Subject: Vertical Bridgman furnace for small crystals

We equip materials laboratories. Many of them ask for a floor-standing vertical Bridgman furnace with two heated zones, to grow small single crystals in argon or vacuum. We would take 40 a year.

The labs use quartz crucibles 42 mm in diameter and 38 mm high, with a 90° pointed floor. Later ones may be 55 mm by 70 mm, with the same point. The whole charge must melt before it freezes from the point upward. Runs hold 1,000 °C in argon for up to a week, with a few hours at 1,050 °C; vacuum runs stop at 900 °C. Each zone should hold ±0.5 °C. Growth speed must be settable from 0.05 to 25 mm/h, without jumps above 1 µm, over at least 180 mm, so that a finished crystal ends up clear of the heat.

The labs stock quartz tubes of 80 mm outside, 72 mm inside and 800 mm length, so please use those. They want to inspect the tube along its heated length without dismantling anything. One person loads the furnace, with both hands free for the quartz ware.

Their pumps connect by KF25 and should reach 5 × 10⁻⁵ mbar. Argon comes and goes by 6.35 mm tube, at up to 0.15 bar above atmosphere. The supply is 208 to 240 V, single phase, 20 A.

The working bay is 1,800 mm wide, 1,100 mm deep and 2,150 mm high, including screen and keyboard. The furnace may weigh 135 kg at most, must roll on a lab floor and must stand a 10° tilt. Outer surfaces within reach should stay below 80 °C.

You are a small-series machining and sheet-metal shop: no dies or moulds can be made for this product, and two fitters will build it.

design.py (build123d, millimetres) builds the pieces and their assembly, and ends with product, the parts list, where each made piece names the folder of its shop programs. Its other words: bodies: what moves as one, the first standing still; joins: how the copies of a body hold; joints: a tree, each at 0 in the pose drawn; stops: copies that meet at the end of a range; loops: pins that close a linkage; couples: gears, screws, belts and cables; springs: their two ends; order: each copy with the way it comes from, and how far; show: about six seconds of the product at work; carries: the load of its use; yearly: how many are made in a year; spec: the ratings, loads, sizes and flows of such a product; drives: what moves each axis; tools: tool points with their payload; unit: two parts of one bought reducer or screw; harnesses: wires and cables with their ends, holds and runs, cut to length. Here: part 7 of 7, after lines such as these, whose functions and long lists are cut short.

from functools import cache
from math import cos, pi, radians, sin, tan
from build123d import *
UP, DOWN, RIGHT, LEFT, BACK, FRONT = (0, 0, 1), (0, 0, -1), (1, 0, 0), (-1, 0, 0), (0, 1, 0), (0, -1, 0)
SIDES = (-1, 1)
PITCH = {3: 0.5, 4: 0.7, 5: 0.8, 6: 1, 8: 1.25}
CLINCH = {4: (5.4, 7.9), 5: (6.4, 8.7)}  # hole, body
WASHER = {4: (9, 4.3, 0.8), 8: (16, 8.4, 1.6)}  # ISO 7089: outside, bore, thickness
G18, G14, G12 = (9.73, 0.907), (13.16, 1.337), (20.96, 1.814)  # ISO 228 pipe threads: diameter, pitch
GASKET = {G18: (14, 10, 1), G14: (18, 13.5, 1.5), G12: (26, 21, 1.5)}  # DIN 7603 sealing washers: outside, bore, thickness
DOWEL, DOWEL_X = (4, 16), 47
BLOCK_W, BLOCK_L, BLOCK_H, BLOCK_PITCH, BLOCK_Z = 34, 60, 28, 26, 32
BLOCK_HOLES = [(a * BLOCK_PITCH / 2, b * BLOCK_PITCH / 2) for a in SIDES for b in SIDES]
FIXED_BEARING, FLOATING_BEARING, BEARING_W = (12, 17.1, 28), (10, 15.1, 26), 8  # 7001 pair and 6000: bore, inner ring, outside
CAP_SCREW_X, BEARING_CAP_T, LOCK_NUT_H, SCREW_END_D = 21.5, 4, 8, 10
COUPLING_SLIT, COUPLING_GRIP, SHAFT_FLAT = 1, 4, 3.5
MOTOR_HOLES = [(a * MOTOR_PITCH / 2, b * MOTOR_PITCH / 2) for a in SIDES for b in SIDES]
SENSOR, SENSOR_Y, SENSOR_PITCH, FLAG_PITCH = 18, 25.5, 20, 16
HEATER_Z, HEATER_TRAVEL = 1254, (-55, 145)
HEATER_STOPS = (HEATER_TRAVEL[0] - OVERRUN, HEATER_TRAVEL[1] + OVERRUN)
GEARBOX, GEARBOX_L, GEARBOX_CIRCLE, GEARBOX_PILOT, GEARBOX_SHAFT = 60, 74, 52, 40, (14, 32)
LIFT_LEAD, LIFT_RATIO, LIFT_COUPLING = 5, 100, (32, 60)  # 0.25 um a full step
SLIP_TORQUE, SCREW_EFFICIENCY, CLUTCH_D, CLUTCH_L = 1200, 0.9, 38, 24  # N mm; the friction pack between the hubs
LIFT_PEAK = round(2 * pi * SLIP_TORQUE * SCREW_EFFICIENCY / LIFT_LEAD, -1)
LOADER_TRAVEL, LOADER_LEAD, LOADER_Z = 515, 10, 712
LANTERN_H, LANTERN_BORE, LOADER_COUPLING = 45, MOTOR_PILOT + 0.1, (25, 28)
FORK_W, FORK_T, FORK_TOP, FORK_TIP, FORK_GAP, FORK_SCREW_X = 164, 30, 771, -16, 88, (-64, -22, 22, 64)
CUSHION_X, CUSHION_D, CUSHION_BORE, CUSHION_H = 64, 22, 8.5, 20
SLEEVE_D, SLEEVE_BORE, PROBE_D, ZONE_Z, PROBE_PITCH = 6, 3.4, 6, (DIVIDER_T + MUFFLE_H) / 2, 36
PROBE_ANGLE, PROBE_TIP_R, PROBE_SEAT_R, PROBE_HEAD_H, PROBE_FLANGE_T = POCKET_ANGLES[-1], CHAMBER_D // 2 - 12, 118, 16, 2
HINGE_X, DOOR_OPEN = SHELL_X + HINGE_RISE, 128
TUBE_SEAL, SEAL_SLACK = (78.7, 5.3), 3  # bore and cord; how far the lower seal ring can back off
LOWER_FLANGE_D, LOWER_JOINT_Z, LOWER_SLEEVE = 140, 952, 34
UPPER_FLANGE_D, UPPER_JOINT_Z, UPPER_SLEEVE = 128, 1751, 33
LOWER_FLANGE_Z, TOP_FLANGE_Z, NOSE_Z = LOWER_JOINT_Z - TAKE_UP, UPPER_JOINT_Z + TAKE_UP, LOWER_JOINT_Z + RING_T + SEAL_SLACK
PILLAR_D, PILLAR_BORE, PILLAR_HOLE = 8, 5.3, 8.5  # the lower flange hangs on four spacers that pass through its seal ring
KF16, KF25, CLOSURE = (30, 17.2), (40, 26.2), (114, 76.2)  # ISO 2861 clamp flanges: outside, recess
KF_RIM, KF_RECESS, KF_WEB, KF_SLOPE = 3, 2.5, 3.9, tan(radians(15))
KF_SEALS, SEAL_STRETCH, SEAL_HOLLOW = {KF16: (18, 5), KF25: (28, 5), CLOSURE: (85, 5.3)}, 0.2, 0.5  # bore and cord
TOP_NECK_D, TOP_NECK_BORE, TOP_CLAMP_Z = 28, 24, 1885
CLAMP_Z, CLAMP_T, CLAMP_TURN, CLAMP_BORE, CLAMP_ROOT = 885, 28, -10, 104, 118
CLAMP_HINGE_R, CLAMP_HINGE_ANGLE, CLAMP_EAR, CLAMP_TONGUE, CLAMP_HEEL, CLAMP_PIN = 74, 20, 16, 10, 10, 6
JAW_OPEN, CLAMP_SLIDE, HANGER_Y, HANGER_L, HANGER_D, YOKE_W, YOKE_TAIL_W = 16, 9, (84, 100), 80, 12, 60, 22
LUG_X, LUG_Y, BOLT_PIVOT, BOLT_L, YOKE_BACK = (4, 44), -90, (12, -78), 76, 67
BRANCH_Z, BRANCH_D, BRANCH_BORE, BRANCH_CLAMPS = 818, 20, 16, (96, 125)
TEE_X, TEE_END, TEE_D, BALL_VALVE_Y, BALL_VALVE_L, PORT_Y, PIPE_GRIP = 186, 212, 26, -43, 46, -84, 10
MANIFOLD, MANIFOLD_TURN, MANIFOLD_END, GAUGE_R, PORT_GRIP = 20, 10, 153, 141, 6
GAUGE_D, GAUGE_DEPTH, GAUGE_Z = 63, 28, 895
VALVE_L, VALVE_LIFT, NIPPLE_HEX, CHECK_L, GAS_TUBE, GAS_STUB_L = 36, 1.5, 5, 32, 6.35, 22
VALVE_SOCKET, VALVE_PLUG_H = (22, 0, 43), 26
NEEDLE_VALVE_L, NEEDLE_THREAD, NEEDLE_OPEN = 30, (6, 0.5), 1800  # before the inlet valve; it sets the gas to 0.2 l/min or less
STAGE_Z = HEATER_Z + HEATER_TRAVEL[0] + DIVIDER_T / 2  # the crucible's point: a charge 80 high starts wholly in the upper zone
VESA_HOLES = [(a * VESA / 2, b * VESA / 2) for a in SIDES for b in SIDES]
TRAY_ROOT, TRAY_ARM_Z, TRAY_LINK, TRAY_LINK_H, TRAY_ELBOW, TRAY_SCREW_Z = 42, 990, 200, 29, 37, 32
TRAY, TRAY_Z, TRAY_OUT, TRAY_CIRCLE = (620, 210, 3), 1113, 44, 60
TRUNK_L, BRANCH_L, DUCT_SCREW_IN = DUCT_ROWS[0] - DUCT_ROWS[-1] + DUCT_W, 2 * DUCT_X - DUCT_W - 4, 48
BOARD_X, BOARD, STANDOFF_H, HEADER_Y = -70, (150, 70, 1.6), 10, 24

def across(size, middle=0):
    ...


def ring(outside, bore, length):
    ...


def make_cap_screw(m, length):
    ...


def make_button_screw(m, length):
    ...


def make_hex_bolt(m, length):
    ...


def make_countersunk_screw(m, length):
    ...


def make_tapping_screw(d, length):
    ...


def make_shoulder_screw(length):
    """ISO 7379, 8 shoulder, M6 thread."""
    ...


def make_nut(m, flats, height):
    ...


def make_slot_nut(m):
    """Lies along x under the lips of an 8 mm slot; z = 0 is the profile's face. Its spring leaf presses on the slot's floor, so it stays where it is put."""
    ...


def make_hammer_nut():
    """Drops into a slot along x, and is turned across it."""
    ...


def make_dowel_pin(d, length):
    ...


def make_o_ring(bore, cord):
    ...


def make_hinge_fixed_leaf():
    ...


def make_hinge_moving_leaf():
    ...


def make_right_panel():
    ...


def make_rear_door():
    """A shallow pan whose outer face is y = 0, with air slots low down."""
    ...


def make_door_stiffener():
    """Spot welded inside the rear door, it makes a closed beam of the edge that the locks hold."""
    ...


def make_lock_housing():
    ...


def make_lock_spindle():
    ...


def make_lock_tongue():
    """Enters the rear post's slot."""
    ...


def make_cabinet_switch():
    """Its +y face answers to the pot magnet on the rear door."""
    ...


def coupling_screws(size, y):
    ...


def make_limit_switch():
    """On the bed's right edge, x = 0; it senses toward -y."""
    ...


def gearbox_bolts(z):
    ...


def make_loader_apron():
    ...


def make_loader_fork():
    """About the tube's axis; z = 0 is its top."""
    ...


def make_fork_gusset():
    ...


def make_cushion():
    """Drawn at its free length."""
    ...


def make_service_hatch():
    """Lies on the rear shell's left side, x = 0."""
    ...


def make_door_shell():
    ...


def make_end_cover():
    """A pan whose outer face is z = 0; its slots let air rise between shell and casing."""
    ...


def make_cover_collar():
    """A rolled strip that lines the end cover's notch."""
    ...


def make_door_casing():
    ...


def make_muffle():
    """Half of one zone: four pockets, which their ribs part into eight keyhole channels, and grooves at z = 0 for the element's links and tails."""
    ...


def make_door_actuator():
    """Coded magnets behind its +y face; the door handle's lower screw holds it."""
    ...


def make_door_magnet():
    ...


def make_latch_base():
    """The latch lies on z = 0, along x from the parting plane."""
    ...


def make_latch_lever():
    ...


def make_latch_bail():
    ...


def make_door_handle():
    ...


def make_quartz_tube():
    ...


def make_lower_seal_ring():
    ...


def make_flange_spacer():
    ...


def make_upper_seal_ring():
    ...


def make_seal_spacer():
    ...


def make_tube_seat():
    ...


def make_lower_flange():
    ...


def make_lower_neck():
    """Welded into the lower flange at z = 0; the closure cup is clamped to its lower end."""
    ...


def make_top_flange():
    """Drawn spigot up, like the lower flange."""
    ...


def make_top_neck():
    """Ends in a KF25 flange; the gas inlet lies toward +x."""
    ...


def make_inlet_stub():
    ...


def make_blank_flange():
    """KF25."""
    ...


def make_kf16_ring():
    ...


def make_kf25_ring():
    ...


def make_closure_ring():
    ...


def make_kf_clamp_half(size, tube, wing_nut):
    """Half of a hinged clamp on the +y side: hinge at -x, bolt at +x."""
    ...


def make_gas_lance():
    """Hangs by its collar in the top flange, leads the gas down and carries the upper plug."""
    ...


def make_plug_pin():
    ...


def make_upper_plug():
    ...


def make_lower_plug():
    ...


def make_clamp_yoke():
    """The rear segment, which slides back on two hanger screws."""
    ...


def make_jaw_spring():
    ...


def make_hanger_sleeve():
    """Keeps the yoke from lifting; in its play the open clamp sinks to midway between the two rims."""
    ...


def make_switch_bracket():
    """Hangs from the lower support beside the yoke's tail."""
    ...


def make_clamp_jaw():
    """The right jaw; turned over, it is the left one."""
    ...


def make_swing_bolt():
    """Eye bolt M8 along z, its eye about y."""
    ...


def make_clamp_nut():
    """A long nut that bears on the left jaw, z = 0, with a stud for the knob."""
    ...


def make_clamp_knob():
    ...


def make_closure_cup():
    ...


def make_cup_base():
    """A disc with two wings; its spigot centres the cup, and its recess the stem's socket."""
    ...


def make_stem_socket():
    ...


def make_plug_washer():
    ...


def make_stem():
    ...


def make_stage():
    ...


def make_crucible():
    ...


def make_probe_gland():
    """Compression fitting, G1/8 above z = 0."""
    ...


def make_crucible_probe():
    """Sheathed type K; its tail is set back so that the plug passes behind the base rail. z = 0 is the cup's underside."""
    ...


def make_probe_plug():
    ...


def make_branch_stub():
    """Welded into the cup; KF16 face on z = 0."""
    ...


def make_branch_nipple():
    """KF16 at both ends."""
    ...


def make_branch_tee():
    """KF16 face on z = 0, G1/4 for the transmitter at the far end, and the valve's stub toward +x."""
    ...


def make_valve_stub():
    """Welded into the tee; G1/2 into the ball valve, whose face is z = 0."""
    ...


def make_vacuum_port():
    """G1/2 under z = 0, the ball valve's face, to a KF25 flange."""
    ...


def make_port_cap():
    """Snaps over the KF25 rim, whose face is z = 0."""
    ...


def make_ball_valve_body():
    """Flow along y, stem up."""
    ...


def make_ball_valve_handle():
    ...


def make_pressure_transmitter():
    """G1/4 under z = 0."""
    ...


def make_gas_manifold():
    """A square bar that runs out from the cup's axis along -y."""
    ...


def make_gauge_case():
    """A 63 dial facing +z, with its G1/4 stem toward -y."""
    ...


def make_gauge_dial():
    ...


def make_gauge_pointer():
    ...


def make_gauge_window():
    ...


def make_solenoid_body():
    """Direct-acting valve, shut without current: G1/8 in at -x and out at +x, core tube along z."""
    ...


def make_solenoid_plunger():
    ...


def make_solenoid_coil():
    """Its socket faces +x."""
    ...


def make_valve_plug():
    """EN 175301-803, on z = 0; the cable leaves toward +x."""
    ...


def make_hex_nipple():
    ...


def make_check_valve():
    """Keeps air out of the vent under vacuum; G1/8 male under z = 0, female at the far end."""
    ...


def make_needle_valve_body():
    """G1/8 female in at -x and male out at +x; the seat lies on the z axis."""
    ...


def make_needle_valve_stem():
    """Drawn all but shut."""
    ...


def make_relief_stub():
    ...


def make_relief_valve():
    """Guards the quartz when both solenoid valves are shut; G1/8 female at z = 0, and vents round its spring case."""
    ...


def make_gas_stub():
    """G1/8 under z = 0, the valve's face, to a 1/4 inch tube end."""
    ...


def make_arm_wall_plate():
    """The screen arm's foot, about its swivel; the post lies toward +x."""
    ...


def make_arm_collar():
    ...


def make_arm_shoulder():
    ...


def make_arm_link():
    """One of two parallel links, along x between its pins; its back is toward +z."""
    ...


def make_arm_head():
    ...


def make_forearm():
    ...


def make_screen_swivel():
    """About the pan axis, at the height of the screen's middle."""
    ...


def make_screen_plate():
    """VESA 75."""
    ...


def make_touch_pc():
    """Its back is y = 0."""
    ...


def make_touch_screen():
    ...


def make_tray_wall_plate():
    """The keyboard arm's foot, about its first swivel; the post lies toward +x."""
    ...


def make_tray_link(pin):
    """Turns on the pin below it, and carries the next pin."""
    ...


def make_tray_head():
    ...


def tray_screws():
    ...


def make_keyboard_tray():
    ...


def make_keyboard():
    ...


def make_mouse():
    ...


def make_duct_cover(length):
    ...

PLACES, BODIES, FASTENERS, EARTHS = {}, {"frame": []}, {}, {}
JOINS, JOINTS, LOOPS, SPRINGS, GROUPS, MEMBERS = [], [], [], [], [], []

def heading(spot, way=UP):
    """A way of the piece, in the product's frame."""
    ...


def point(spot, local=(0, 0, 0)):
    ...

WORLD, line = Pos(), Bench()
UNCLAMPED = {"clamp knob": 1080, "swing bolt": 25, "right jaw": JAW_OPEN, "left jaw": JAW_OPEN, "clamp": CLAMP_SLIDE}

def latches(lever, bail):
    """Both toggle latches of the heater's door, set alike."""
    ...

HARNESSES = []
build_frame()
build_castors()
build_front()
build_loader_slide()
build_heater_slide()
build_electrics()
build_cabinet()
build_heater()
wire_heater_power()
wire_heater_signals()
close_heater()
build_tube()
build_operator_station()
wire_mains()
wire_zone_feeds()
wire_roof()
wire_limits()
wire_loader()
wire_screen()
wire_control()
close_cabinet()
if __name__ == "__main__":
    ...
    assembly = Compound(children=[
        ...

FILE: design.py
        PLACES["Service hatch"][0] * make_service_hatch(),  # Service hatch-1
        PLACES["Door shell"][0] * make_door_shell(),  # Door shell-1
        *[spot * make_latch_base() for spot in PLACES["Latch base"]],  # Latch base
        *[spot * make_latch_lever() for spot in PLACES["Latch lever"]],  # Latch lever
        *[spot * make_latch_bail() for spot in PLACES["Latch bail"]],  # Latch bail
        PLACES["Door handle"][0] * make_door_handle(),  # Door handle-1
        PLACES["Door actuator"][0] * make_door_actuator(),  # Door actuator-1
        PLACES["Door magnet"][0] * make_door_magnet(),  # Door magnet-1
        *[spot * make_muffle() for spot in PLACES["Muffle"]],  # Muffle
        PLACES["Door casing"][0] * make_door_casing(),  # Door casing-1
        *[spot * make_hinge_fixed_leaf() for spot in PLACES["Hinge fixed leaf"]],  # Hinge fixed leaf
        *[spot * make_hinge_moving_leaf() for spot in PLACES["Hinge moving leaf"]],  # Hinge moving leaf
        *[spot * make_end_cover() for spot in PLACES["End cover"]],  # End cover
        *[spot * make_cover_collar() for spot in PLACES["Cover collar"]],  # Cover collar
        PLACES["Lower seal ring"][0] * make_lower_seal_ring(),  # Lower seal ring-1
        *[spot * make_o_ring(*TUBE_SEAL) for spot in PLACES["Tube seal"]],  # Tube seal
        *[spot * make_seal_spacer() for spot in PLACES["Seal spacer"]],  # Seal spacer
        *[spot * make_flange_spacer() for spot in PLACES["Flange spacer"]],  # Flange spacer
        *[spot * make_tube_seat() for spot in PLACES["Tube seat"]],  # Tube seat
        PLACES["Lower flange"][0] * make_lower_flange(),  # Lower flange-1
        PLACES["Lower neck"][0] * make_lower_neck(),  # Lower neck-1
        PLACES["Cup base"][0] * make_cup_base(),  # Cup base-1
        PLACES["Stem socket"][0] * make_stem_socket(),  # Stem socket-1
        PLACES["Plug washer"][0] * make_plug_washer(),  # Plug washer-1
        PLACES["Closure cup"][0] * make_closure_cup(),  # Closure cup-1
        PLACES["Branch stub"][0] * make_branch_stub(),  # Branch stub-1
        PLACES["Gas manifold"][0] * make_gas_manifold(),  # Gas manifold-1
        *[spot * ring(*GASKET[G18]) for spot in PLACES["Sealing washer 10"]],  # Sealing washer 10
        *[spot * ring(*GASKET[G14]) for spot in PLACES["Sealing washer 13.5"]],  # Sealing washer 13.5
        *[spot * ring(*GASKET[G12]) for spot in PLACES["Sealing washer 21"]],  # Sealing washer 21
        PLACES["Probe gland"][0] * make_probe_gland(),  # Probe gland-1
        PLACES["Hex nipple"][0] * make_hex_nipple(),  # Hex nipple-1
        *[spot * make_solenoid_body() for spot in PLACES["Solenoid body"]],  # Solenoid body
        *[spot * make_solenoid_coil() for spot in PLACES["Solenoid coil"]],  # Solenoid coil
        *[spot * make_solenoid_plunger() for spot in PLACES["Solenoid plunger"]],  # Solenoid plunger
        *[spot * make_valve_plug() for spot in PLACES["Valve plug"]],  # Valve plug
        PLACES["Check valve"][0] * make_check_valve(),  # Check valve-1
        PLACES["Needle valve body"][0] * make_needle_valve_body(),  # Needle valve body-1
        PLACES["Needle valve stem"][0] * make_needle_valve_stem(),  # Needle valve stem-1
        PLACES["Relief stub"][0] * make_relief_stub(),  # Relief stub-1
        PLACES["Relief valve"][0] * make_relief_valve(),  # Relief valve-1
        *[spot * make_gas_stub() for spot in PLACES["Gas stub"]],  # Gas stub
        PLACES["Gauge case"][0] * make_gauge_case(),  # Gauge case-1
        PLACES["Gauge dial"][0] * make_gauge_dial(),  # Gauge dial-1
        PLACES["Gauge window"][0] * make_gauge_window(),  # Gauge window-1
        PLACES["Gauge pointer"][0] * make_gauge_pointer(),  # Gauge pointer-1
        PLACES["Branch tee"][0] * make_branch_tee(),  # Branch tee-1
        PLACES["Valve stub"][0] * make_valve_stub(),  # Valve stub-1
        PLACES["Ball valve body"][0] * make_ball_valve_body(),  # Ball valve body-1
        PLACES["Ball valve handle"][0] * make_ball_valve_handle(),  # Ball valve handle-1
        PLACES["Vacuum port"][0] * make_vacuum_port(),  # Vacuum port-1
        PLACES["Port cap"][0] * make_port_cap(),  # Port cap-1
        PLACES["Pressure transmitter"][0] * make_pressure_transmitter(),  # Pressure transmitter-1
        *[spot * make_kf16_ring() for spot in PLACES["KF16 ring"]],  # KF16 ring
        *[spot * make_o_ring(*KF_SEALS[KF16]) for spot in PLACES["KF16 seal"]],  # KF16 seal
        PLACES["Branch nipple"][0] * make_branch_nipple(),  # Branch nipple-1
        *[spot * make_kf_clamp_half(KF16, BRANCH_D, False) for spot in PLACES["KF16 clamp back"]],  # KF16 clamp back
        *[spot * make_kf_clamp_half(KF16, BRANCH_D, True) for spot in PLACES["KF16 clamp front"]],  # KF16 clamp front
        PLACES["Closure ring"][0] * make_closure_ring(),  # Closure ring-1
        PLACES["Closure seal"][0] * make_o_ring(*KF_SEALS[CLOSURE]),  # Closure seal-1
        PLACES["Stem"][0] * make_stem(),  # Stem-1
        PLACES["Lower plug"][0] * make_lower_plug(),  # Lower plug-1
        PLACES["Stage"][0] * make_stage(),  # Stage-1
        PLACES["Crucible"][0] * make_crucible(),  # Crucible-1
        PLACES["Crucible probe"][0] * make_crucible_probe(),  # Crucible probe-1
        PLACES["Probe plug"][0] * make_probe_plug(),  # Probe plug-1
        PLACES["Clamp yoke"][0] * make_clamp_yoke(),  # Clamp yoke-1
        *[spot * make_clamp_jaw() for spot in PLACES["Clamp jaw"]],  # Clamp jaw
        *[spot * make_jaw_spring() for spot in PLACES["Jaw spring"]],  # Jaw spring
        *[spot * make_dowel_pin(CLAMP_PIN, CLAMP_T) for spot in PLACES["Clamp pin"]],  # Clamp pin
        PLACES["Swing bolt"][0] * make_swing_bolt(),  # Swing bolt-1
        PLACES["Clamp nut"][0] * make_clamp_nut(),  # Clamp nut-1
        PLACES["Clamp knob"][0] * make_clamp_knob(),  # Clamp knob-1
        *[spot * make_hanger_sleeve() for spot in PLACES["Hanger sleeve"]],  # Hanger sleeve
        *[spot * make_shoulder_screw(HANGER_L) for spot in PLACES["Hanger screw"]],  # Hanger screw
        PLACES["Switch bracket"][0] * make_switch_bracket(),  # Switch bracket-1
        PLACES["Clamp switch"][0] * make_limit_switch(),  # Clamp switch-1
        PLACES["Loader apron"][0] * make_loader_apron(),  # Loader apron-1
        PLACES["Loader fork"][0] * make_loader_fork(),  # Loader fork-1
        *[spot * make_fork_gusset() for spot in PLACES["Fork gusset"]],  # Fork gusset
        *[spot * make_cushion() for spot in PLACES["Cushion"]],  # Cushion
        *[spot * make_shoulder_screw(FORK_T + CUSHION_H) for spot in PLACES["Cushion screw"]],  # Cushion screw
        PLACES["Quartz tube"][0] * make_quartz_tube(),  # Quartz tube-1
        PLACES["Upper seal ring"][0] * make_upper_seal_ring(),  # Upper seal ring-1
        PLACES["Top flange"][0] * make_top_flange(),  # Top flange-1
        PLACES["Top neck"][0] * make_top_neck(),  # Top neck-1
        PLACES["Inlet stub"][0] * make_inlet_stub(),  # Inlet stub-1
        PLACES["Gas lance"][0] * make_gas_lance(),  # Gas lance-1
        PLACES["Upper plug"][0] * make_upper_plug(),  # Upper plug-1
        PLACES["Plug pin"][0] * make_plug_pin(),  # Plug pin-1
        PLACES["KF25 ring"][0] * make_kf25_ring(),  # KF25 ring-1
        PLACES["KF25 seal"][0] * make_o_ring(*KF_SEALS[KF25]),  # KF25 seal-1
        PLACES["Blank flange"][0] * make_blank_flange(),  # Blank flange-1
        PLACES["KF25 clamp back"][0] * make_kf_clamp_half(KF25, TOP_NECK_D, False),  # KF25 clamp back-1
        PLACES["KF25 clamp front"][0] * make_kf_clamp_half(KF25, TOP_NECK_D, True),  # KF25 clamp front-1
        PLACES["Arm wall plate"][0] * make_arm_wall_plate(),  # Arm wall plate-1
        PLACES["Arm shoulder"][0] * make_arm_shoulder(),  # Arm shoulder-1
        *[spot * make_arm_link() for spot in PLACES["Arm link"]],  # Arm link
        PLACES["Arm head"][0] * make_arm_head(),  # Arm head-1
        PLACES["Forearm"][0] * make_forearm(),  # Forearm-1
        PLACES["Screen swivel"][0] * make_screen_swivel(),  # Screen swivel-1
        PLACES["Screen plate"][0] * make_screen_plate(),  # Screen plate-1
        *[spot * make_arm_collar() for spot in PLACES["Arm collar"]],  # Arm collar
        PLACES["Touch PC"][0] * make_touch_pc(),  # Touch PC-1
        PLACES["Touch screen"][0] * make_touch_screen(),  # Touch screen-1
        PLACES["Tray wall plate"][0] * make_tray_wall_plate(),  # Tray wall plate-1
        PLACES["Tray inner link"][0] * make_tray_link(TRAY_LINK_H),  # Tray inner link-1
        PLACES["Tray outer link"][0] * make_tray_link(32),  # Tray outer link-1
        PLACES["Tray head"][0] * make_tray_head(),  # Tray head-1
        PLACES["Keyboard tray"][0] * make_keyboard_tray(),  # Keyboard tray-1
        PLACES["Keyboard"][0] * make_keyboard(),  # Keyboard-1
        PLACES["Mouse"][0] * make_mouse(),  # Mouse-1
        *[spot * make_duct_cover(TRUNK_L) for spot in PLACES["Upright duct cover"]],  # Upright duct cover
        *[spot * make_duct_cover(BRANCH_L) for spot in PLACES["Cross duct cover"]],  # Cross duct cover
        PLACES["Right panel"][0] * make_right_panel(),  # Right panel-1
        PLACES["Rear door"][0] * make_rear_door(),  # Rear door-1
        PLACES["Door stiffener"][0] * make_door_stiffener(),  # Door stiffener-1
        *[spot * make_lock_housing() for spot in PLACES["Lock housing"]],  # Lock housing
        *[spot * make_lock_spindle() for spot in PLACES["Lock spindle"]],  # Lock spindle
        *[spot * make_nut(19, 24, 4) for spot in PLACES["Lock housing nut"]],  # Lock housing nut
        *[spot * make_lock_tongue() for spot in PLACES["Lock tongue"]],  # Lock tongue
        *[spot * make_nut(5, 8, 4.7) for spot in PLACES["Nut M5"]],  # Nut M5
        PLACES["Cabinet switch"][0] * make_cabinet_switch(),  # Cabinet switch-1
        *[spot * make_hammer_nut() for spot in PLACES["Hammer nut"]],  # Hammer nut
        *[spot * make_slot_nut(4) for spot in PLACES["Slot nut M4"]],  # Slot nut M4
        *[spot * make_slot_nut(5) for spot in PLACES["Slot nut M5"]],  # Slot nut M5
        *[spot * make_slot_nut(6) for spot in PLACES["Slot nut M6"]],  # Slot nut M6
        *[spot * make_slot_nut(8) for spot in PLACES["Slot nut M8"]],  # Slot nut M8
        *[spot * make_button_screw(3, 5) for spot in PLACES["Button screw M3x5"]],  # Button screw M3x5
        *[spot * make_button_screw(3, 8) for spot in PLACES["Button screw M3x8"]],  # Button screw M3x8
        *[spot * make_button_screw(4, 6) for spot in PLACES["Button screw M4x6"]],  # Button screw M4x6
        *[spot * make_button_screw(4, 8) for spot in PLACES["Button screw M4x8"]],  # Button screw M4x8
        *[spot * make_button_screw(4, 12) for spot in PLACES["Button screw M4x12"]],  # Button screw M4x12
        *[spot * make_button_screw(4, 30) for spot in PLACES["Button screw M4x30"]],  # Button screw M4x30
        *[spot * make_button_screw(5, 8) for spot in PLACES["Button screw M5x8"]],  # Button screw M5x8
        *[spot * make_button_screw(5, 10) for spot in PLACES["Button screw M5x10"]],  # Button screw M5x10
        *[spot * make_button_screw(5, 16) for spot in PLACES["Button screw M5x16"]],  # Button screw M5x16
        *[spot * make_button_screw(6, 12) for spot in PLACES["Button screw M6x12"]],  # Button screw M6x12
        *[spot * make_button_screw(8, 20) for spot in PLACES["Button screw M8x20"]],  # Button screw M8x20
        *[spot * make_cap_screw(3, 10) for spot in PLACES["Cap screw M3x10"]],  # Cap screw M3x10
        *[spot * make_cap_screw(3, 20) for spot in PLACES["Cap screw M3x20"]],  # Cap screw M3x20
        *[spot * make_cap_screw(3, 25) for spot in PLACES["Cap screw M3x25"]],  # Cap screw M3x25
        *[spot * make_cap_screw(4, 10) for spot in PLACES["Cap screw M4x10"]],  # Cap screw M4x10
        *[spot * make_cap_screw(4, 12) for spot in PLACES["Cap screw M4x12"]],  # Cap screw M4x12
        *[spot * make_cap_screw(4, 16) for spot in PLACES["Cap screw M4x16"]],  # Cap screw M4x16
        *[spot * make_cap_screw(4, 20) for spot in PLACES["Cap screw M4x20"]],  # Cap screw M4x20
        *[spot * make_cap_screw(5, 12) for spot in PLACES["Cap screw M5x12"]],  # Cap screw M5x12
        *[spot * make_cap_screw(5, 16) for spot in PLACES["Cap screw M5x16"]],  # Cap screw M5x16
        *[spot * make_cap_screw(5, 20) for spot in PLACES["Cap screw M5x20"]],  # Cap screw M5x20
        *[spot * make_cap_screw(5, 30) for spot in PLACES["Cap screw M5x30"]],  # Cap screw M5x30
        *[spot * make_cap_screw(6, 16) for spot in PLACES["Cap screw M6x16"]],  # Cap screw M6x16
        *[spot * make_cap_screw(8, 12) for spot in PLACES["Cap screw M8x12"]],  # Cap screw M8x12
        *[spot * make_cap_screw(8, 16) for spot in PLACES["Cap screw M8x16"]],  # Cap screw M8x16
        *[spot * make_cap_screw(8, 20) for spot in PLACES["Cap screw M8x20"]],  # Cap screw M8x20
        *[spot * make_hex_bolt(8, 30) for spot in PLACES["Hex bolt M8x30"]],  # Hex bolt M8x30
        *[spot * make_countersunk_screw(4, 10) for spot in PLACES["Countersunk screw M4x10"]],  # Countersunk screw M4x10
        *[spot * make_countersunk_screw(5, 16) for spot in PLACES["Countersunk screw M5x16"]],  # Countersunk screw M5x16
        *[spot * make_countersunk_screw(5, 20) for spot in PLACES["Countersunk screw M5x20"]],  # Countersunk screw M5x20
        *[spot * make_tapping_screw(3.5, 9.5) for spot in PLACES["Tapping screw 3.5x9.5"]],  # Tapping screw 3.5x9.5
        *[spot * make_tapping_screw(3.5, 25) for spot in PLACES["Tapping screw 3.5x25"]],  # Tapping screw 3.5x25
    ])


def made(material, finish, *names, **more):
    return {n: {"folder": n.lower().replace(" ", "_"), "material": material, "finish": finish, **more} for n in names}


def bought(what, finish, material, grams=None, *threads):
    return {"bought": what, "finish": finish, "material": material, **({"grams": grams} if grams else {}), **({"threads": threads} if threads else {})}


def thread(male, size, start, length, way=UP):
    d, pitch = size if isinstance(size, tuple) else (size, PITCH[size])
    return {"male": male, "d": d, "pitch": pitch, "from": list(Vector(start)), "to": list(Vector(start) + Vector(way) * length)}


ORIGIN = (0, 0, 0)
STEEL, STAINLESS, ALLOY = "steel C45", "stainless steel 304", "aluminium 6061-T6"
BRIGHT, SILVER, BLACK, GREY, WHITE, FIBRE = "stainless steel", "aluminium", "black plastic", "light grey plastic", "white plastic", "#f1efe6 ceramic"
CASTOR = "levelling castor, 50 wheel, 250 kg"
GUIDE = "linear guide, size 15 rail with square blocks"
LIFT_SCREW, LOADER_SCREW = "ball screw 16 x 5, C5, preloaded nut, machined ends", "ball screw 16 x 10, C7, machined ends"
THRUST_PAIR = "sealed angular contact ball bearing 7001, 12 x 28 x 8, preloaded back to back"
STEPPER = "stepper motor NEMA 23, 24 V 2.8 A, 1.2 N m, with spring-applied brake"
REDUCER = "planetary gearbox 100:1, size 60"
HINGE, LATCH, LOCK = "stainless butt hinge 60", "stainless toggle latch with keeper", "quarter-turn cam lock"

SOLENOID, BALL_VALVE = "solenoid valve G1/8, normally closed, FKM seat, 24 V 5 W", "stainless ball valve G1/2, PTFE seats"
NEEDLE_VALVE = "metering needle valve G1/8, male to female, packed stem"
GAUGE, PROBE = "dial gauge 63, -0.1 to 0.15 MPa, G1/4", "sheathed thermocouple type K 6 x 520 with plug"
KF16_CLAMP, KF25_CLAMP = "KF16 hinged clamp with wing nut", "KF25 hinged clamp with wing nut"
SCREEN_ARM, TRAY_ARM = "gas spring monitor arm with torque hinges, VESA 75", "folding keyboard arm with torque hinges"
ZONE_RELAY, PORCELAIN_BLOCK = "solid state relay 240 V 25 A on heat sink, rail clip", "porcelain screw clamp terminal block, 2 way, 450 V 30 A, stainless inserts, 500 C"
TOUCH_PC, ISOLATOR = "touch panel PC 10.4 inch, 24 V 25 W", "rotary isolator switch, 2 pole, 250 V 32 A"
START, STOP = "push button switch 22 mm, spring return, 2 NO", "emergency stop switch 22 mm, latching, 2 NC"

PIECES = {
    **made("aluminium 6063-T6", SILVER, "Post", "Base rail", "Cross rail", "Spine rail", "Side rail", "Spine", "Corner bracket"),
    **made("PP", BLACK, "Post strip", "Rail strip", "Middle strip", "Low strip", "Toe strip", flexible=True),
    **made(STAINLESS, BRIGHT, "Lower panel", "Upper panel", "Rear shell", "Door shell", "Rear casing", "Door casing", "Shell bracket", "Cover cleat", "Door handle",
           "Lower seal ring", "Upper seal ring", "Seal spacer", "Lower flange", "Lower neck", "Top flange", "Top neck", "Blank flange", "KF16 ring", "KF25 ring", "Closure ring",
           "Closure cup", "Stem socket", "Plug washer", "Branch stub", "Branch nipple", "Cup base", "Branch tee", "Gas manifold", "Inlet stub", "Valve stub",
           "Vacuum port", "Relief stub", "Clamp nut", "Hanger sleeve", "Heat shield", "Side shield", "Switch bracket", "Lead bush", "Probe bracket", "Service hatch", "Jaw spring"),
    **made(STAINLESS, BRIGHT, "Gas stub", threads=[thread(True, G18, ORIGIN, PORT_GRIP, DOWN)]),
    **made("aluminium 5052-H32", "#c9ccca paint", "Left panel", "Right panel", "Roof", "Floor", "Rear door", "Door stiffener"),
    **made("aluminium 5052-H32", "#c5cdd8 paint", "Drive cover"),
    **made("aluminium 5052-H32", "#e6eaea paint", "Keyboard tray"),
    **made("aluminium 5052-H32", SILVER, "Screw guard", "Loader guard", "Cable bracket", "Mounting plate"),
    **made(ALLOY, SILVER, "Castor plate", "Heater bed", "Loader bed", "Foot block", "Head block", "Bearing cap", "Nut housing", "Carriage", "Stop block", "Motor plate",
           "Motor lantern", "Heater cheek", "Loader apron", "Loader fork", "Fork gusset", "Lower support", "Upper support", "Clamp yoke", "Clamp jaw"),
    **made("galvanised steel DX51D", "zinc steel", "Switch flag"),
    **made("steel DC01", "#4f93cc paint", "End cover", "Cover collar"),
    **made("rubber PU", "#d2c43c rubber", "Loader buffer"),
    **made("foam", "#c47a35 rubber", "Cushion"),
    **made("ceramic fibre board", FIBRE, "Throat block", "Muffle", "Probe muffle", "Lower probe muffle", "Muffle rib", "Probe rib", "Zone divider", "Zone cap",
           "Side lining", "Probe lining", "Back lining", "Upper plug", "Lower plug"),
    **made("kanthal FeCrAl", "#4a4a48 steel", "Heating element", flexible=True),
    **made("kanthal FeCrAl", "#4a4a48 steel", "Lead rod"),
    **made("ceramic Al2O3", FIBRE, "Lead sleeve", "Stem", "Plug pin"),
    **made("quartz glass", "clear", "Quartz tube", "Stage", "Crucible", "Gas lance"),
    **made("PTFE", WHITE, "Tube seat"),
    **made("FR4", "green plastic", "Interface board"),
    **FASTENERS,
    **{f"Slot nut M{m}": bought(f"T-slot nut M{m} with spring leaf, slot 8", "zinc steel", STEEL, None, thread(False, m, (0, 0, -0.8), 7, DOWN)) for m in (4, 5, 6, 8)},
    "Hammer nut": bought("hammer nut M5, slot 8", "zinc steel", STEEL, None, thread(False, 5, (0, 0, -0.8), 7, DOWN)),
    "Earth stud": {"bought": "STUD M4x12"},
    "Set screw": {"bought": "ISO4026 M4x16"},
    **{f"Washer M{m}": {"bought": f"ISO7089 M{m}"} for m in WASHER},
    "Nut M4": {"bought": "ISO4032 M4"},
    "Nut M5": {"bought": "ISO4032 M5"},
    **{f"Clinch nut M{m}": {"bought": f"CLINCH M{m}"} for m in CLINCH},
    "Earth lock washer": bought("serrated earthing washer 4.3 x 11", BRIGHT, "stainless spring steel 301"),
    **{f"Sealing washer {bore}": bought(f"sealing washer DIN 7603 A {bore} x {outside} x {t}", "copper", "copper OFHC") for outside, bore, t in GASKET.values()},
    "Dowel": {"bought": f"ISO2338 {DOWEL[0]}x{DOWEL[1]}"},
    "Standoff": {"bought": f"STANDOFF M3x{STANDOFF_H}"},
    "Clamp pin": {"bought": f"ISO2338 {CLAMP_PIN}x{CLAMP_T}"},
    **{name: bought(f"brass cable gland M{m} x 1.5, 200 C", "nickel", "brass C360", None, thread(True, (m, 1.5), ORIGIN, 8, DOWN)) for name, m in (("Cable gland", 16), ("Small gland", 12))},
    "Cord gland": {"bought": "GLAND M16", "finish": BLACK},
    "Small gland nut": bought("gland lock nut M12 x 1.5", "nickel", "brass C360", None, thread(False, (12, 1.5), ORIGIN, 4)),
    "Gland nut": bought("gland lock nut M16 x 1.5", "nickel", "brass C360", None, thread(False, (16, 1.5), ORIGIN, 4)),
    "Hanger screw": bought("shoulder screw ISO 7379 8 x 80", BRIGHT, STAINLESS, None, thread(True, 6, (0, 0, -HANGER_L), 9, DOWN)),
    "Cushion screw": bought("shoulder screw ISO 7379 8 x 50", "blackened steel", STEEL, None, thread(True, 6, (0, 0, -FORK_T - CUSHION_H), 9, DOWN)),
    **{f"Fixed bearing {part}": bought(THRUST_PAIR, "steel", "bearing steel 100Cr6") for part in ("inner", "outer")},
    **{f"Floating bearing {part}": {"bought": "BEARING 6000"} for part in ("inner", "outer")},
    "Tube seal": {"bought": f"ORING {TUBE_SEAL[0]}x{TUBE_SEAL[1]}", "material": "silicone", "finish": "#b5482f rubber"},
    **{f"{name} seal": {"bought": f"ORING {bore}x{cord}", "material": "rubber FKM"}
       for name, (bore, cord) in (("KF16", KF_SEALS[KF16]), ("KF25", KF_SEALS[KF25]), ("Closure", KF_SEALS[CLOSURE]))},
    "Flange spacer": bought(f"spacer sleeve {PILLAR_D} x {PILLAR_BORE} x {NOSE_Z - LOWER_FLANGE_Z}", BRIGHT, STAINLESS),
    "End cap": bought("profile end cap 60 x 60", BLACK, "PA6"),
    "Grommet": bought("grommet for a 16 hole", "grey rubber", "rubber EPDM"),
    "Shell grommet": bought("silicone grommet for a 10 hole", "#b5482f rubber", "silicone"),
    "Small grommet": bought("grommet for a 10 hole", "grey rubber", "rubber EPDM"),
    "Tie mount": bought("adhesive cable tie mount 28 x 28", "#d9d2b8 plastic", "PA6"),
    "Castor mount": bought(CASTOR, "zinc steel", STEEL, 170),
    "Castor body": bought(CASTOR, "#ecebe2 paint", "aluminium A380", 260),
    "Castor wheel": bought(CASTOR, "#3c3e40 plastic", "PA6", 55),
    "Castor foot": bought(CASTOR, "black rubber", STEEL, 80),
    "Castor thumbwheel": bought(CASTOR, "#6a2c1c plastic", "PA6", 20),
    "Heater rail": bought(GUIDE, "steel", STEEL, 650),
    "Loader rail": bought(GUIDE, "steel", STEEL, 1000),
    "Guide block": bought(GUIDE, "steel", STEEL, 180, *[thread(False, 4, (x, -BLOCK_H, z), 6, BACK) for x, z in BLOCK_HOLES]),
    "Heater ball screw": bought(LIFT_SCREW, "steel", STEEL, 850, thread(True, (12, 1), (0, 0, 2 * BEARING_W), LOCK_NUT_H + 0.5)),
    "Heater ball nut": bought(LIFT_SCREW, "steel", STEEL, 190),
    "Loader ball screw": bought(LOADER_SCREW, "steel", STEEL, 1080, thread(True, (12, 1), (0, 0, 2 * BEARING_W), LOCK_NUT_H + 0.5)),
    "Loader ball nut": bought(LOADER_SCREW, "steel", STEEL, 220),
    "Lock nut": bought("bearing lock nut M12 x 1", "blackened steel", STEEL, None, thread(False, (12, 1), ORIGIN, LOCK_NUT_H)),
    "Heater coupling": bought(f"flexible friction slip coupling (torque limiter) 38 x 60, clamping hubs, bores 10 and 14, set to {SLIP_TORQUE / 1000} N m", SILVER, ALLOY, None, *[thread(False, 3, p, 7, BACK) for p in coupling_screws(LIFT_COUPLING, COUPLING_SLIT / 2)]),
    "Loader coupling": bought("clamping bellows coupling 25 x 28, bores 10 and 8", SILVER, ALLOY, None, *[thread(False, 3, p, 7, BACK) for p in coupling_screws(LOADER_COUPLING, COUPLING_SLIT / 2)]),
    "Motor case": bought(STEPPER, "black paint", STEEL, 1050),
    "Motor shaft": bought(STEPPER, "steel", STEEL),
    "Gearbox case": bought(REDUCER, SILVER, STEEL, 1000, *[thread(False, 5, p, 11) for p in gearbox_bolts(0)], *[thread(False, 4, (*p, GEARBOX_L), 10, DOWN) for p in MOTOR_HOLES]),
    "Gearbox output": bought(REDUCER, "steel", STEEL),
    "Gearbox input": bought(REDUCER, "steel", STEEL),
    "Limit switch": bought("inductive proximity switch 18 x 18, 24 V, two-wire, NC", BLACK, "PBT-GF30", 25),
    "Clamp switch": bought("inductive proximity switch 18 x 18 for all metals, makes at 3 mm, 24 V, two-wire, NO", BLACK, "PBT-GF30", 25),
    "Hinge fixed leaf": bought(HINGE, BRIGHT, STAINLESS),
    "Hinge moving leaf": bought(HINGE, BRIGHT, STAINLESS),
    **{f"Latch {part}": bought(LATCH, "chrome", STAINLESS) for part in ("base", "lever", "bail", "keeper")},
    "Heater terminal": bought(PORCELAIN_BLOCK, FIBRE, "porcelain"),
    "Terminal insert": bought(PORCELAIN_BLOCK, BRIGHT, STAINLESS),
    "Zone probe": bought(f"duplex thermocouple type K, ceramic sheath {PROBE_D} x {PROBE_SEAT_R - PROBE_TIP_R}, flanged head", FIBRE, "ceramic Al2O3"),
    "Door switch": bought("coded magnetic door switch, 2 contacts in series, 24 V 0.5 A, makes at 10 mm, 150 C", BLACK, "PPS-GF40", None, *[thread(False, 3, (x, 0, 0), 7) for x in across(SENSOR_PITCH)]),
    "Door actuator": bought("coded SmCo magnet for the door switch, 150 C", BLACK, "PPS-GF40"),
    "Thermal cut-out": bought("bimetal thermal cut-out 250 C, NC, manual reset, ceramic case", FIBRE, "porcelain", 12),
    "Shell fan": bought("all-metal fan 92 x 25, 24 V 4 W", "black paint", "aluminium A380", 220),
    "Cabinet switch": bought("magnetic door interlock switch, 2 contacts, 24 V 0.5 A", "red plastic", "PBT-GF30"),
    "Door magnet": bought("pot magnet 25 x 6 with bore, SmCo", "nickel", STEEL),
    **{f"KF16 clamp {half}": bought(KF16_CLAMP, SILVER, "aluminium A380") for half in ("front", "back")},
    **{f"KF25 clamp {half}": bought(KF25_CLAMP, SILVER, "aluminium A380") for half in ("front", "back")},
    "Swing bolt": bought("eye bolt M8 x 76", BRIGHT, STAINLESS, None, thread(True, 8, (0, 0, BOLT_L), 40, DOWN)),
    "Clamp knob": bought("star knob 38, M8", BLACK, "bakelite", None, thread(False, 8, ORIGIN, 14)),
    "Probe gland": bought("compression clamp fitting 6 mm, G1/8, PTFE ferrule", BRIGHT, STAINLESS, None, thread(True, G18, ORIGIN, PORT_GRIP)),
    "Crucible probe": bought(PROBE, "steel", "nickel alloy 625", 80),
    "Probe plug": bought(PROBE, "#ecd94a plastic", "PA6-GF30", 20),
    "Port cap": bought("KF25 dust cap", "#d3dbe6 plastic", "LDPE") | {"flexible": True},
    "Ball valve body": bought(BALL_VALVE, BRIGHT, STAINLESS, None, *[thread(False, G12, (0, s * BALL_VALVE_L / 2, 0), PIPE_GRIP + 0.5, (0, -s, 0)) for s in SIDES]),
    "Ball valve handle": bought(BALL_VALVE, BRIGHT, STAINLESS),
    "Pressure transmitter": bought("pressure sensor -0.1 to 0.1 MPa, G1/4, 24 V, 4 to 20 mA", BRIGHT, STAINLESS, 90, thread(True, G14, ORIGIN, PIPE_GRIP, DOWN)),
    "Gauge case": bought(GAUGE, BRIGHT, STAINLESS, 130, thread(True, G14, (0, BRANCH_Z + MANIFOLD / 2 - GAUGE_Z, 0), PORT_GRIP, FRONT)),
    "Gauge dial": bought(GAUGE, "white paint", ALLOY),
    "Gauge pointer": bought(GAUGE, "black paint", ALLOY),
    "Gauge window": bought(GAUGE, "clear", "glass"),
    "Solenoid body": bought(SOLENOID, "brass", "brass CW617N", 150, *[thread(False, G18, (s * VALVE_L / 2, 0, 0), PORT_GRIP + 1, (-s, 0, 0)) for s in SIDES]),
    "Solenoid coil": bought(SOLENOID, BLACK, "PBT-GF30", 120, thread(False, 3, VALVE_SOCKET, 7, LEFT)),
    "Valve plug": bought("valve plug EN 175301-803", BLACK, "PA6-GF30", 22),
    "Solenoid plunger": bought(SOLENOID, BRIGHT, "stainless steel 430"),
    "Hex nipple": bought("hexagon nipple G1/8", "brass", "brass CW617N", None, thread(True, G18, ORIGIN, PORT_GRIP, DOWN), thread(True, G18, (0, 0, NIPPLE_HEX), PORT_GRIP)),
    "Needle valve body": bought(NEEDLE_VALVE, BRIGHT, STAINLESS, None, thread(True, G18, (NEEDLE_VALVE_L / 2, 0, 0), PORT_GRIP, RIGHT),
                                thread(False, G18, (-NEEDLE_VALVE_L / 2, 0, 0), PORT_GRIP + 1, RIGHT), thread(False, NEEDLE_THREAD, (0, 0, 4), 13)),
    "Needle valve stem": bought(NEEDLE_VALVE, BRIGHT, STAINLESS, None, thread(True, NEEDLE_THREAD, (0, 0, 5), 15)),
    "Relief valve": bought("vacuum-tight relief valve G1/8, FKM seat, opens at 0.03 MPa", BRIGHT, STAINLESS, None, thread(False, G18, ORIGIN, PORT_GRIP + 1)),
    "Check valve": bought("check valve G1/8, opens at 2 kPa", BRIGHT, STAINLESS, None, thread(True, G18, ORIGIN, PORT_GRIP, DOWN), thread(False, G18, (0, 0, CHECK_L), PORT_GRIP + 1, DOWN)),
    **{n: bought(SCREEN_ARM, "#26262a paint", "aluminium A380", g) for n, g in (("Arm wall plate", 380), ("Arm shoulder", 190), ("Arm link", 270), ("Arm head", 150), ("Forearm", 240), ("Screen swivel", 70), ("Screen plate", 90))},
    "Arm collar": bought(SCREEN_ARM, GREY, "acetal (POM)"),
    "Touch PC": bought(TOUCH_PC, "#46464a paint", ALLOY, 1900, *[thread(False, 4, (x, 0, z), 8, FRONT) for x, z in VESA_HOLES]),
    "Touch screen": bought(TOUCH_PC, "#eef1fb plastic", "glass", 130),
    "Tray wall plate": bought(TRAY_ARM, SILVER, "aluminium A380"),
    **{f"Tray {which} link": bought(TRAY_ARM, SILVER, "aluminium A380", 230) for which in ("inner", "outer")},
    "Tray head": bought(TRAY_ARM, "#9a9c98 paint", "aluminium A380", 260, *[thread(False, 4, (x, y - TRAY_OUT, TRAY_Z - TRAY_ARM_Z - 2 * (TRAY_LINK_H + 1)), 8, DOWN) for x, y, _ in tray_screws()]),
    "Keyboard": bought("wireless compact keyboard", "#55554f plastic", "ABS", 350),
    "Mouse": bought("wireless mouse", "#6c6e70 plastic", "ABS", 80),
    "DIN rail": bought("DIN rail 35 x 7.5 x 315", "zinc steel", "steel DC01"),
    "Main breaker": bought("circuit breaker 2 pole 250 V 20 A with 30 mA residual current trip, rail clip", WHITE, "PA6 V0", 220),
    "Control breaker": bought("circuit breaker 1 pole 250 V 6 A, rail clip", WHITE, "PA6 V0", 110),
    "Zone breaker": bought("circuit breaker 1 pole 250 V 10 A, rail clip", WHITE, "PA6 V0", 110),
    "Contactor": bought("contactor 250 V 25 A, coil 24 V with suppressor diode, auxiliary contact, rail clip", GREY, "PA6 V0", 340),
    "Solid state relay": bought(ZONE_RELAY, BLACK, "PA6 V0", 80),
    "Relay heat sink": bought(ZONE_RELAY, SILVER, "aluminium 6063-T6", 250),
    "Power supply": bought("power supply 230 V to 24 V 150 W, rail clip", "#6d7a80 plastic", "PC-ABS V0", 500),
    "Logic controller": bought("logic controller 24 V 6 W, 2 pulse outputs, outputs fed apart, analogue and type K inputs, rail clip", "dark grey plastic", "PC-ABS V0", 300),
    "Drive relay": bought("relay 24 V 10 A, guided contacts, rail clip", GREY, "PA6 V0", 70),
    "Mains terminal": bought("terminal block 3 way 6 mm2, rail clip", "grey plastic", "PA6 V0", 45),
    "Earth bar": bought("earth terminal block 2 x 7 way, rail clip", "#9cc03a plastic", "PA6 V0", 60),
    **{f"{kind} duct": bought(f"wiring duct 40 x 60, {length} long", "grey plastic", "PVC") for kind, length in (("Upright", TRUNK_L), ("Cross", BRANCH_L))},
    **{f"{kind} duct cover": bought(f"clip-on duct cover 40, {length} long", "grey plastic", "PVC") for kind, length in (("Upright", TRUNK_L), ("Cross", BRANCH_L))},
    "Stepper driver": bought("stepper driver 24 V 4 A with enable input, alarm and brake outputs", BLACK, ALLOY, 250),
    "Temperature controller": bought("programmable PID controller 48 x 48, 24 V 4 W, with over-temperature alarm", BLACK, "PC-ABS V0", 130),
    "Temperature limiter": bought("two-channel temperature limiter 48 x 48, type K, 24 V 3 W, manual reset", BLACK, "PC-ABS V0", 130),
    "Start switch": bought(START, BLACK, "PA6 V0", 35, thread(True, (22, 1), ORIGIN, 3)),
    "Start button": bought(START, "green plastic", "PA6"),
    "Button bezel": bought(START, BLACK, "PA6", None, thread(False, (22, 1), ORIGIN, 3)),
    "Stop switch": bought(STOP, BLACK, "PA6 V0", 45, thread(True, (22, 1), ORIGIN, 3)),
    "Stop button": bought(STOP, "red plastic", "PA6"),
    "Isolator": bought(ISOLATOR, BLACK, "PA6 V0", 130, thread(True, (22, 1), ORIGIN, 3)),
    "Isolator knob": bought(ISOLATOR, "red plastic", "PA6"),
    "Bezel nut": bought("bezel nut M22 x 1, 50 across", "yellow plastic", "PA6", None, thread(False, (22, 1), ORIGIN, 3)),
    "Fan": bought("fan 92 x 25, 24 V 3 W", BLACK, "PBT-GF30", 90),
    "Lock housing": bought(LOCK, "chrome", "zinc", None, thread(True, (19, 1), ORIGIN, 12, DOWN)),
    "Lock housing nut": bought(LOCK, "zinc steel", STEEL, None, thread(False, (19, 1), ORIGIN, 4)),
    "Lock spindle": bought(LOCK, "chrome", "zinc"),
    "Lock tongue": bought(LOCK, "zinc steel", STEEL),
}

GAS_OUT, GAS_IN = (point(spot, (0, 0, GAS_STUB_L - 2)) for spot in PLACES["Gas stub"])

product = {
    "name": "Two-zone Bridgman crystal growth furnace, 1200 C",
    "yearly": 40,
    "pieces": PIECES,
    "bodies": BODIES,
    "joins": JOINS,
    "joints": JOINTS,
    "loops": LOOPS,
    "springs": SPRINGS,
    "stops": [
        {"joint": "heater", "at": HEATER_STOPS[0], "between": ["Nut housing-2", "Stop block-1"]},
        {"joint": "heater", "at": HEATER_STOPS[1], "between": ["Nut housing-2", "Stop block-2"]},
        {"joint": "loader", "at": -LOADER_TRAVEL, "between": ["Carriage-1", "Loader buffer-1"]},
        {"joint": "loader", "at": 0, "between": ["Closure ring-1", "Lower neck-1"]},
        {"joint": "clamp", "at": 0, "between": ["Clamp yoke-1", "Hanger screw-2"]},
        {"joint": "clamp", "at": CLAMP_SLIDE, "between": ["Clamp yoke-1", "Hanger screw-1"]},
        {"joint": "right jaw", "at": JAW_OPEN, "between": ["Clamp jaw-1", "Clamp yoke-1"]},
        {"joint": "left jaw", "at": JAW_OPEN, "between": ["Clamp jaw-2", "Clamp yoke-1"]},
    ],
    "couples": [
        {"follows": "heater screw", "drive": "heater", "ratio": 360 / LIFT_LEAD, "between": ["Heater ball screw-1", "Heater ball nut-1"], "unit": True},
        {"follows": "heater motor", "drive": "heater screw", "ratio": LIFT_RATIO, "between": ["Gearbox input-1", "Gearbox output-1"], "unit": True},
        {"follows": "loader screw", "drive": "loader", "ratio": 360 / LOADER_LEAD, "between": ["Loader ball screw-1", "Loader ball nut-1"], "unit": True},
    ],
    "drives": [
        # The heater's peak force is where its coupling slips, and its speed the jog; it grows crystals at 0.03 to 30 mm an hour.
        {"joint": "heater", "by": ["Motor case-2", "Motor shaft-2"], "rated": 1000, "peak": LIFT_PEAK, "speed": 0.5, "brake": True},
        {"joint": "loader", "by": ["Motor case-1", "Motor shaft-1"], "rated": 400, "peak": 650, "speed": 20, "brake": True},
        {"joint": "vent valve", "by": ["Solenoid body-1", "Solenoid plunger-1"], "rated": 5, "peak": 8, "speed": 100},
        {"joint": "inlet valve", "by": ["Solenoid body-2", "Solenoid plunger-2"], "rated": 5, "peak": 8, "speed": 100},
    ],
    "tools": [{"on": "Stage-1", "at": [0, 0, STAGE_Z], "payload_kg": 1}],
    "carries": [{"on": ["Stage-1"], "newtons": 10}, {"on": ["Keyboard tray-1"], "newtons": 30}],
    "harnesses": HARNESSES,
    "order": GROUPS + line.steps,
    "show": [
        *[{"move": {name: value}, "seconds": 0.15} for name, value in UNCLAMPED.items()],
        {"move": {"loader": -LOADER_TRAVEL}, "seconds": 0.8},
        {"move": {"loader": 0}, "seconds": 0.8},
        *[{"move": {name: 0}, "seconds": 0.15} for name in reversed(UNCLAMPED)],
        {"move": {"vacuum valve": 90, "pointer": 108}, "seconds": 0.25},
        {"move": {"vacuum valve": 0}, "seconds": 0.15},
        {"move": {"inlet valve": VALVE_LIFT, "pointer": -20}, "seconds": 0.2},
        {"move": {**latches(55, 80), "inlet valve": 0}, "seconds": 0.15},
        {"move": {"door": -DOOR_OPEN, "heater": HEATER_TRAVEL[0]}, "seconds": 0.8},
        {"move": latches(55, 37.5), "seconds": 0.1},
        {"move": latches(0, 0), "seconds": 0.15},
        {"move": {"heater": HEATER_TRAVEL[1]}, "seconds": 1.5, "steady": True},
        {"move": {"vent valve": VALVE_LIFT, "pointer": 0}, "seconds": 0.15},
    ],
    "spec": {
        "grams": 120000,
        "size": [1550, 840, 1912],
        "volts": 230,
        "watts": 4000,
        "hot": {f"Heating element-{k + 1}": 1250 for k in range(len(PLACES["Heating element"]))},
        "flows": [
            {"of": "argon", "bar": 0.2, "in": GAS_IN, "out": GAS_OUT, "open": {"needle valve": NEEDLE_OPEN, "inlet valve": VALVE_LIFT, "vent valve": VALVE_LIFT}, "shut": {"inlet valve": 0, "vent valve": 0}, "bore": 1},
            {"of": "argon", "bar": 0.2, "in": [BRANCH_CLAMPS[0] - 10, 0, BRANCH_Z], "out": [TEE_X, PORT_Y + 4, BRANCH_Z], "open": {"vacuum valve": 90}, "shut": {"vacuum valve": 0}, "bore": 12},
        ],
        "work": [
            {"drive": "heater", "by": "motor", "out": "heater", "travel": HEATER_TRAVEL[1] - HEATER_TRAVEL[0], "newtons": 200, "rated": 1000},
            {"drive": "loader", "by": "motor", "out": "loader", "travel": LOADER_TRAVEL, "newtons": 150, "rated": 400},
        ],
        # Vacuum draws both flanges toward the tube.
        "loads": [{"on": "Top flange-1", "newtons": 510, "way": DOWN}, {"on": "Lower flange-1", "newtons": 510, "way": UP}, {"in": "Quartz tube-1", "bar": 0.3}],
        "range_c": [20, 1200],
        "mbar": 1.3e-5,
        "bar": 0.2,
        "vacuum": ["Quartz tube-1", "Top flange-1", "Top neck-1", "Lower flange-1", "Lower neck-1", "Closure cup-1", "Cup base-1", "Branch stub-1", "Branch nipple-1", "Branch tee-1", "Vacuum port-1"],
        "mates": [
            ["Vacuum port-1", "KF25 flange", [TEE_X, PORT_Y, BRANCH_Z], FRONT],
            ["Top neck-1", "KF25 flange", [0, 0, TOP_CLAMP_Z - KF_WEB / 2], UP],
            ["Branch stub-1", "KF16 flange", [BRANCH_CLAMPS[0] - KF_WEB / 2, 0, BRANCH_Z], RIGHT],
            ["KF25 ring-1", "KF25 ring"],
            ["KF16 ring-1", "KF16 ring"],
            *[[f"Gas stub-{k + 1}", "weld end 6.35", point(spot, (0, 0, GAS_STUB_L)), heading(spot)] for k, spot in enumerate(PLACES["Gas stub"])],
            ["Lower seal ring-1", "quick coupling 80", [0, 0, LOWER_JOINT_Z + LOWER_SLEEVE], UP],
            ["Upper seal ring-1", "quick coupling 80", [0, 0, UPPER_JOINT_Z - UPPER_SLEEVE], DOWN],
        ],
    },
}
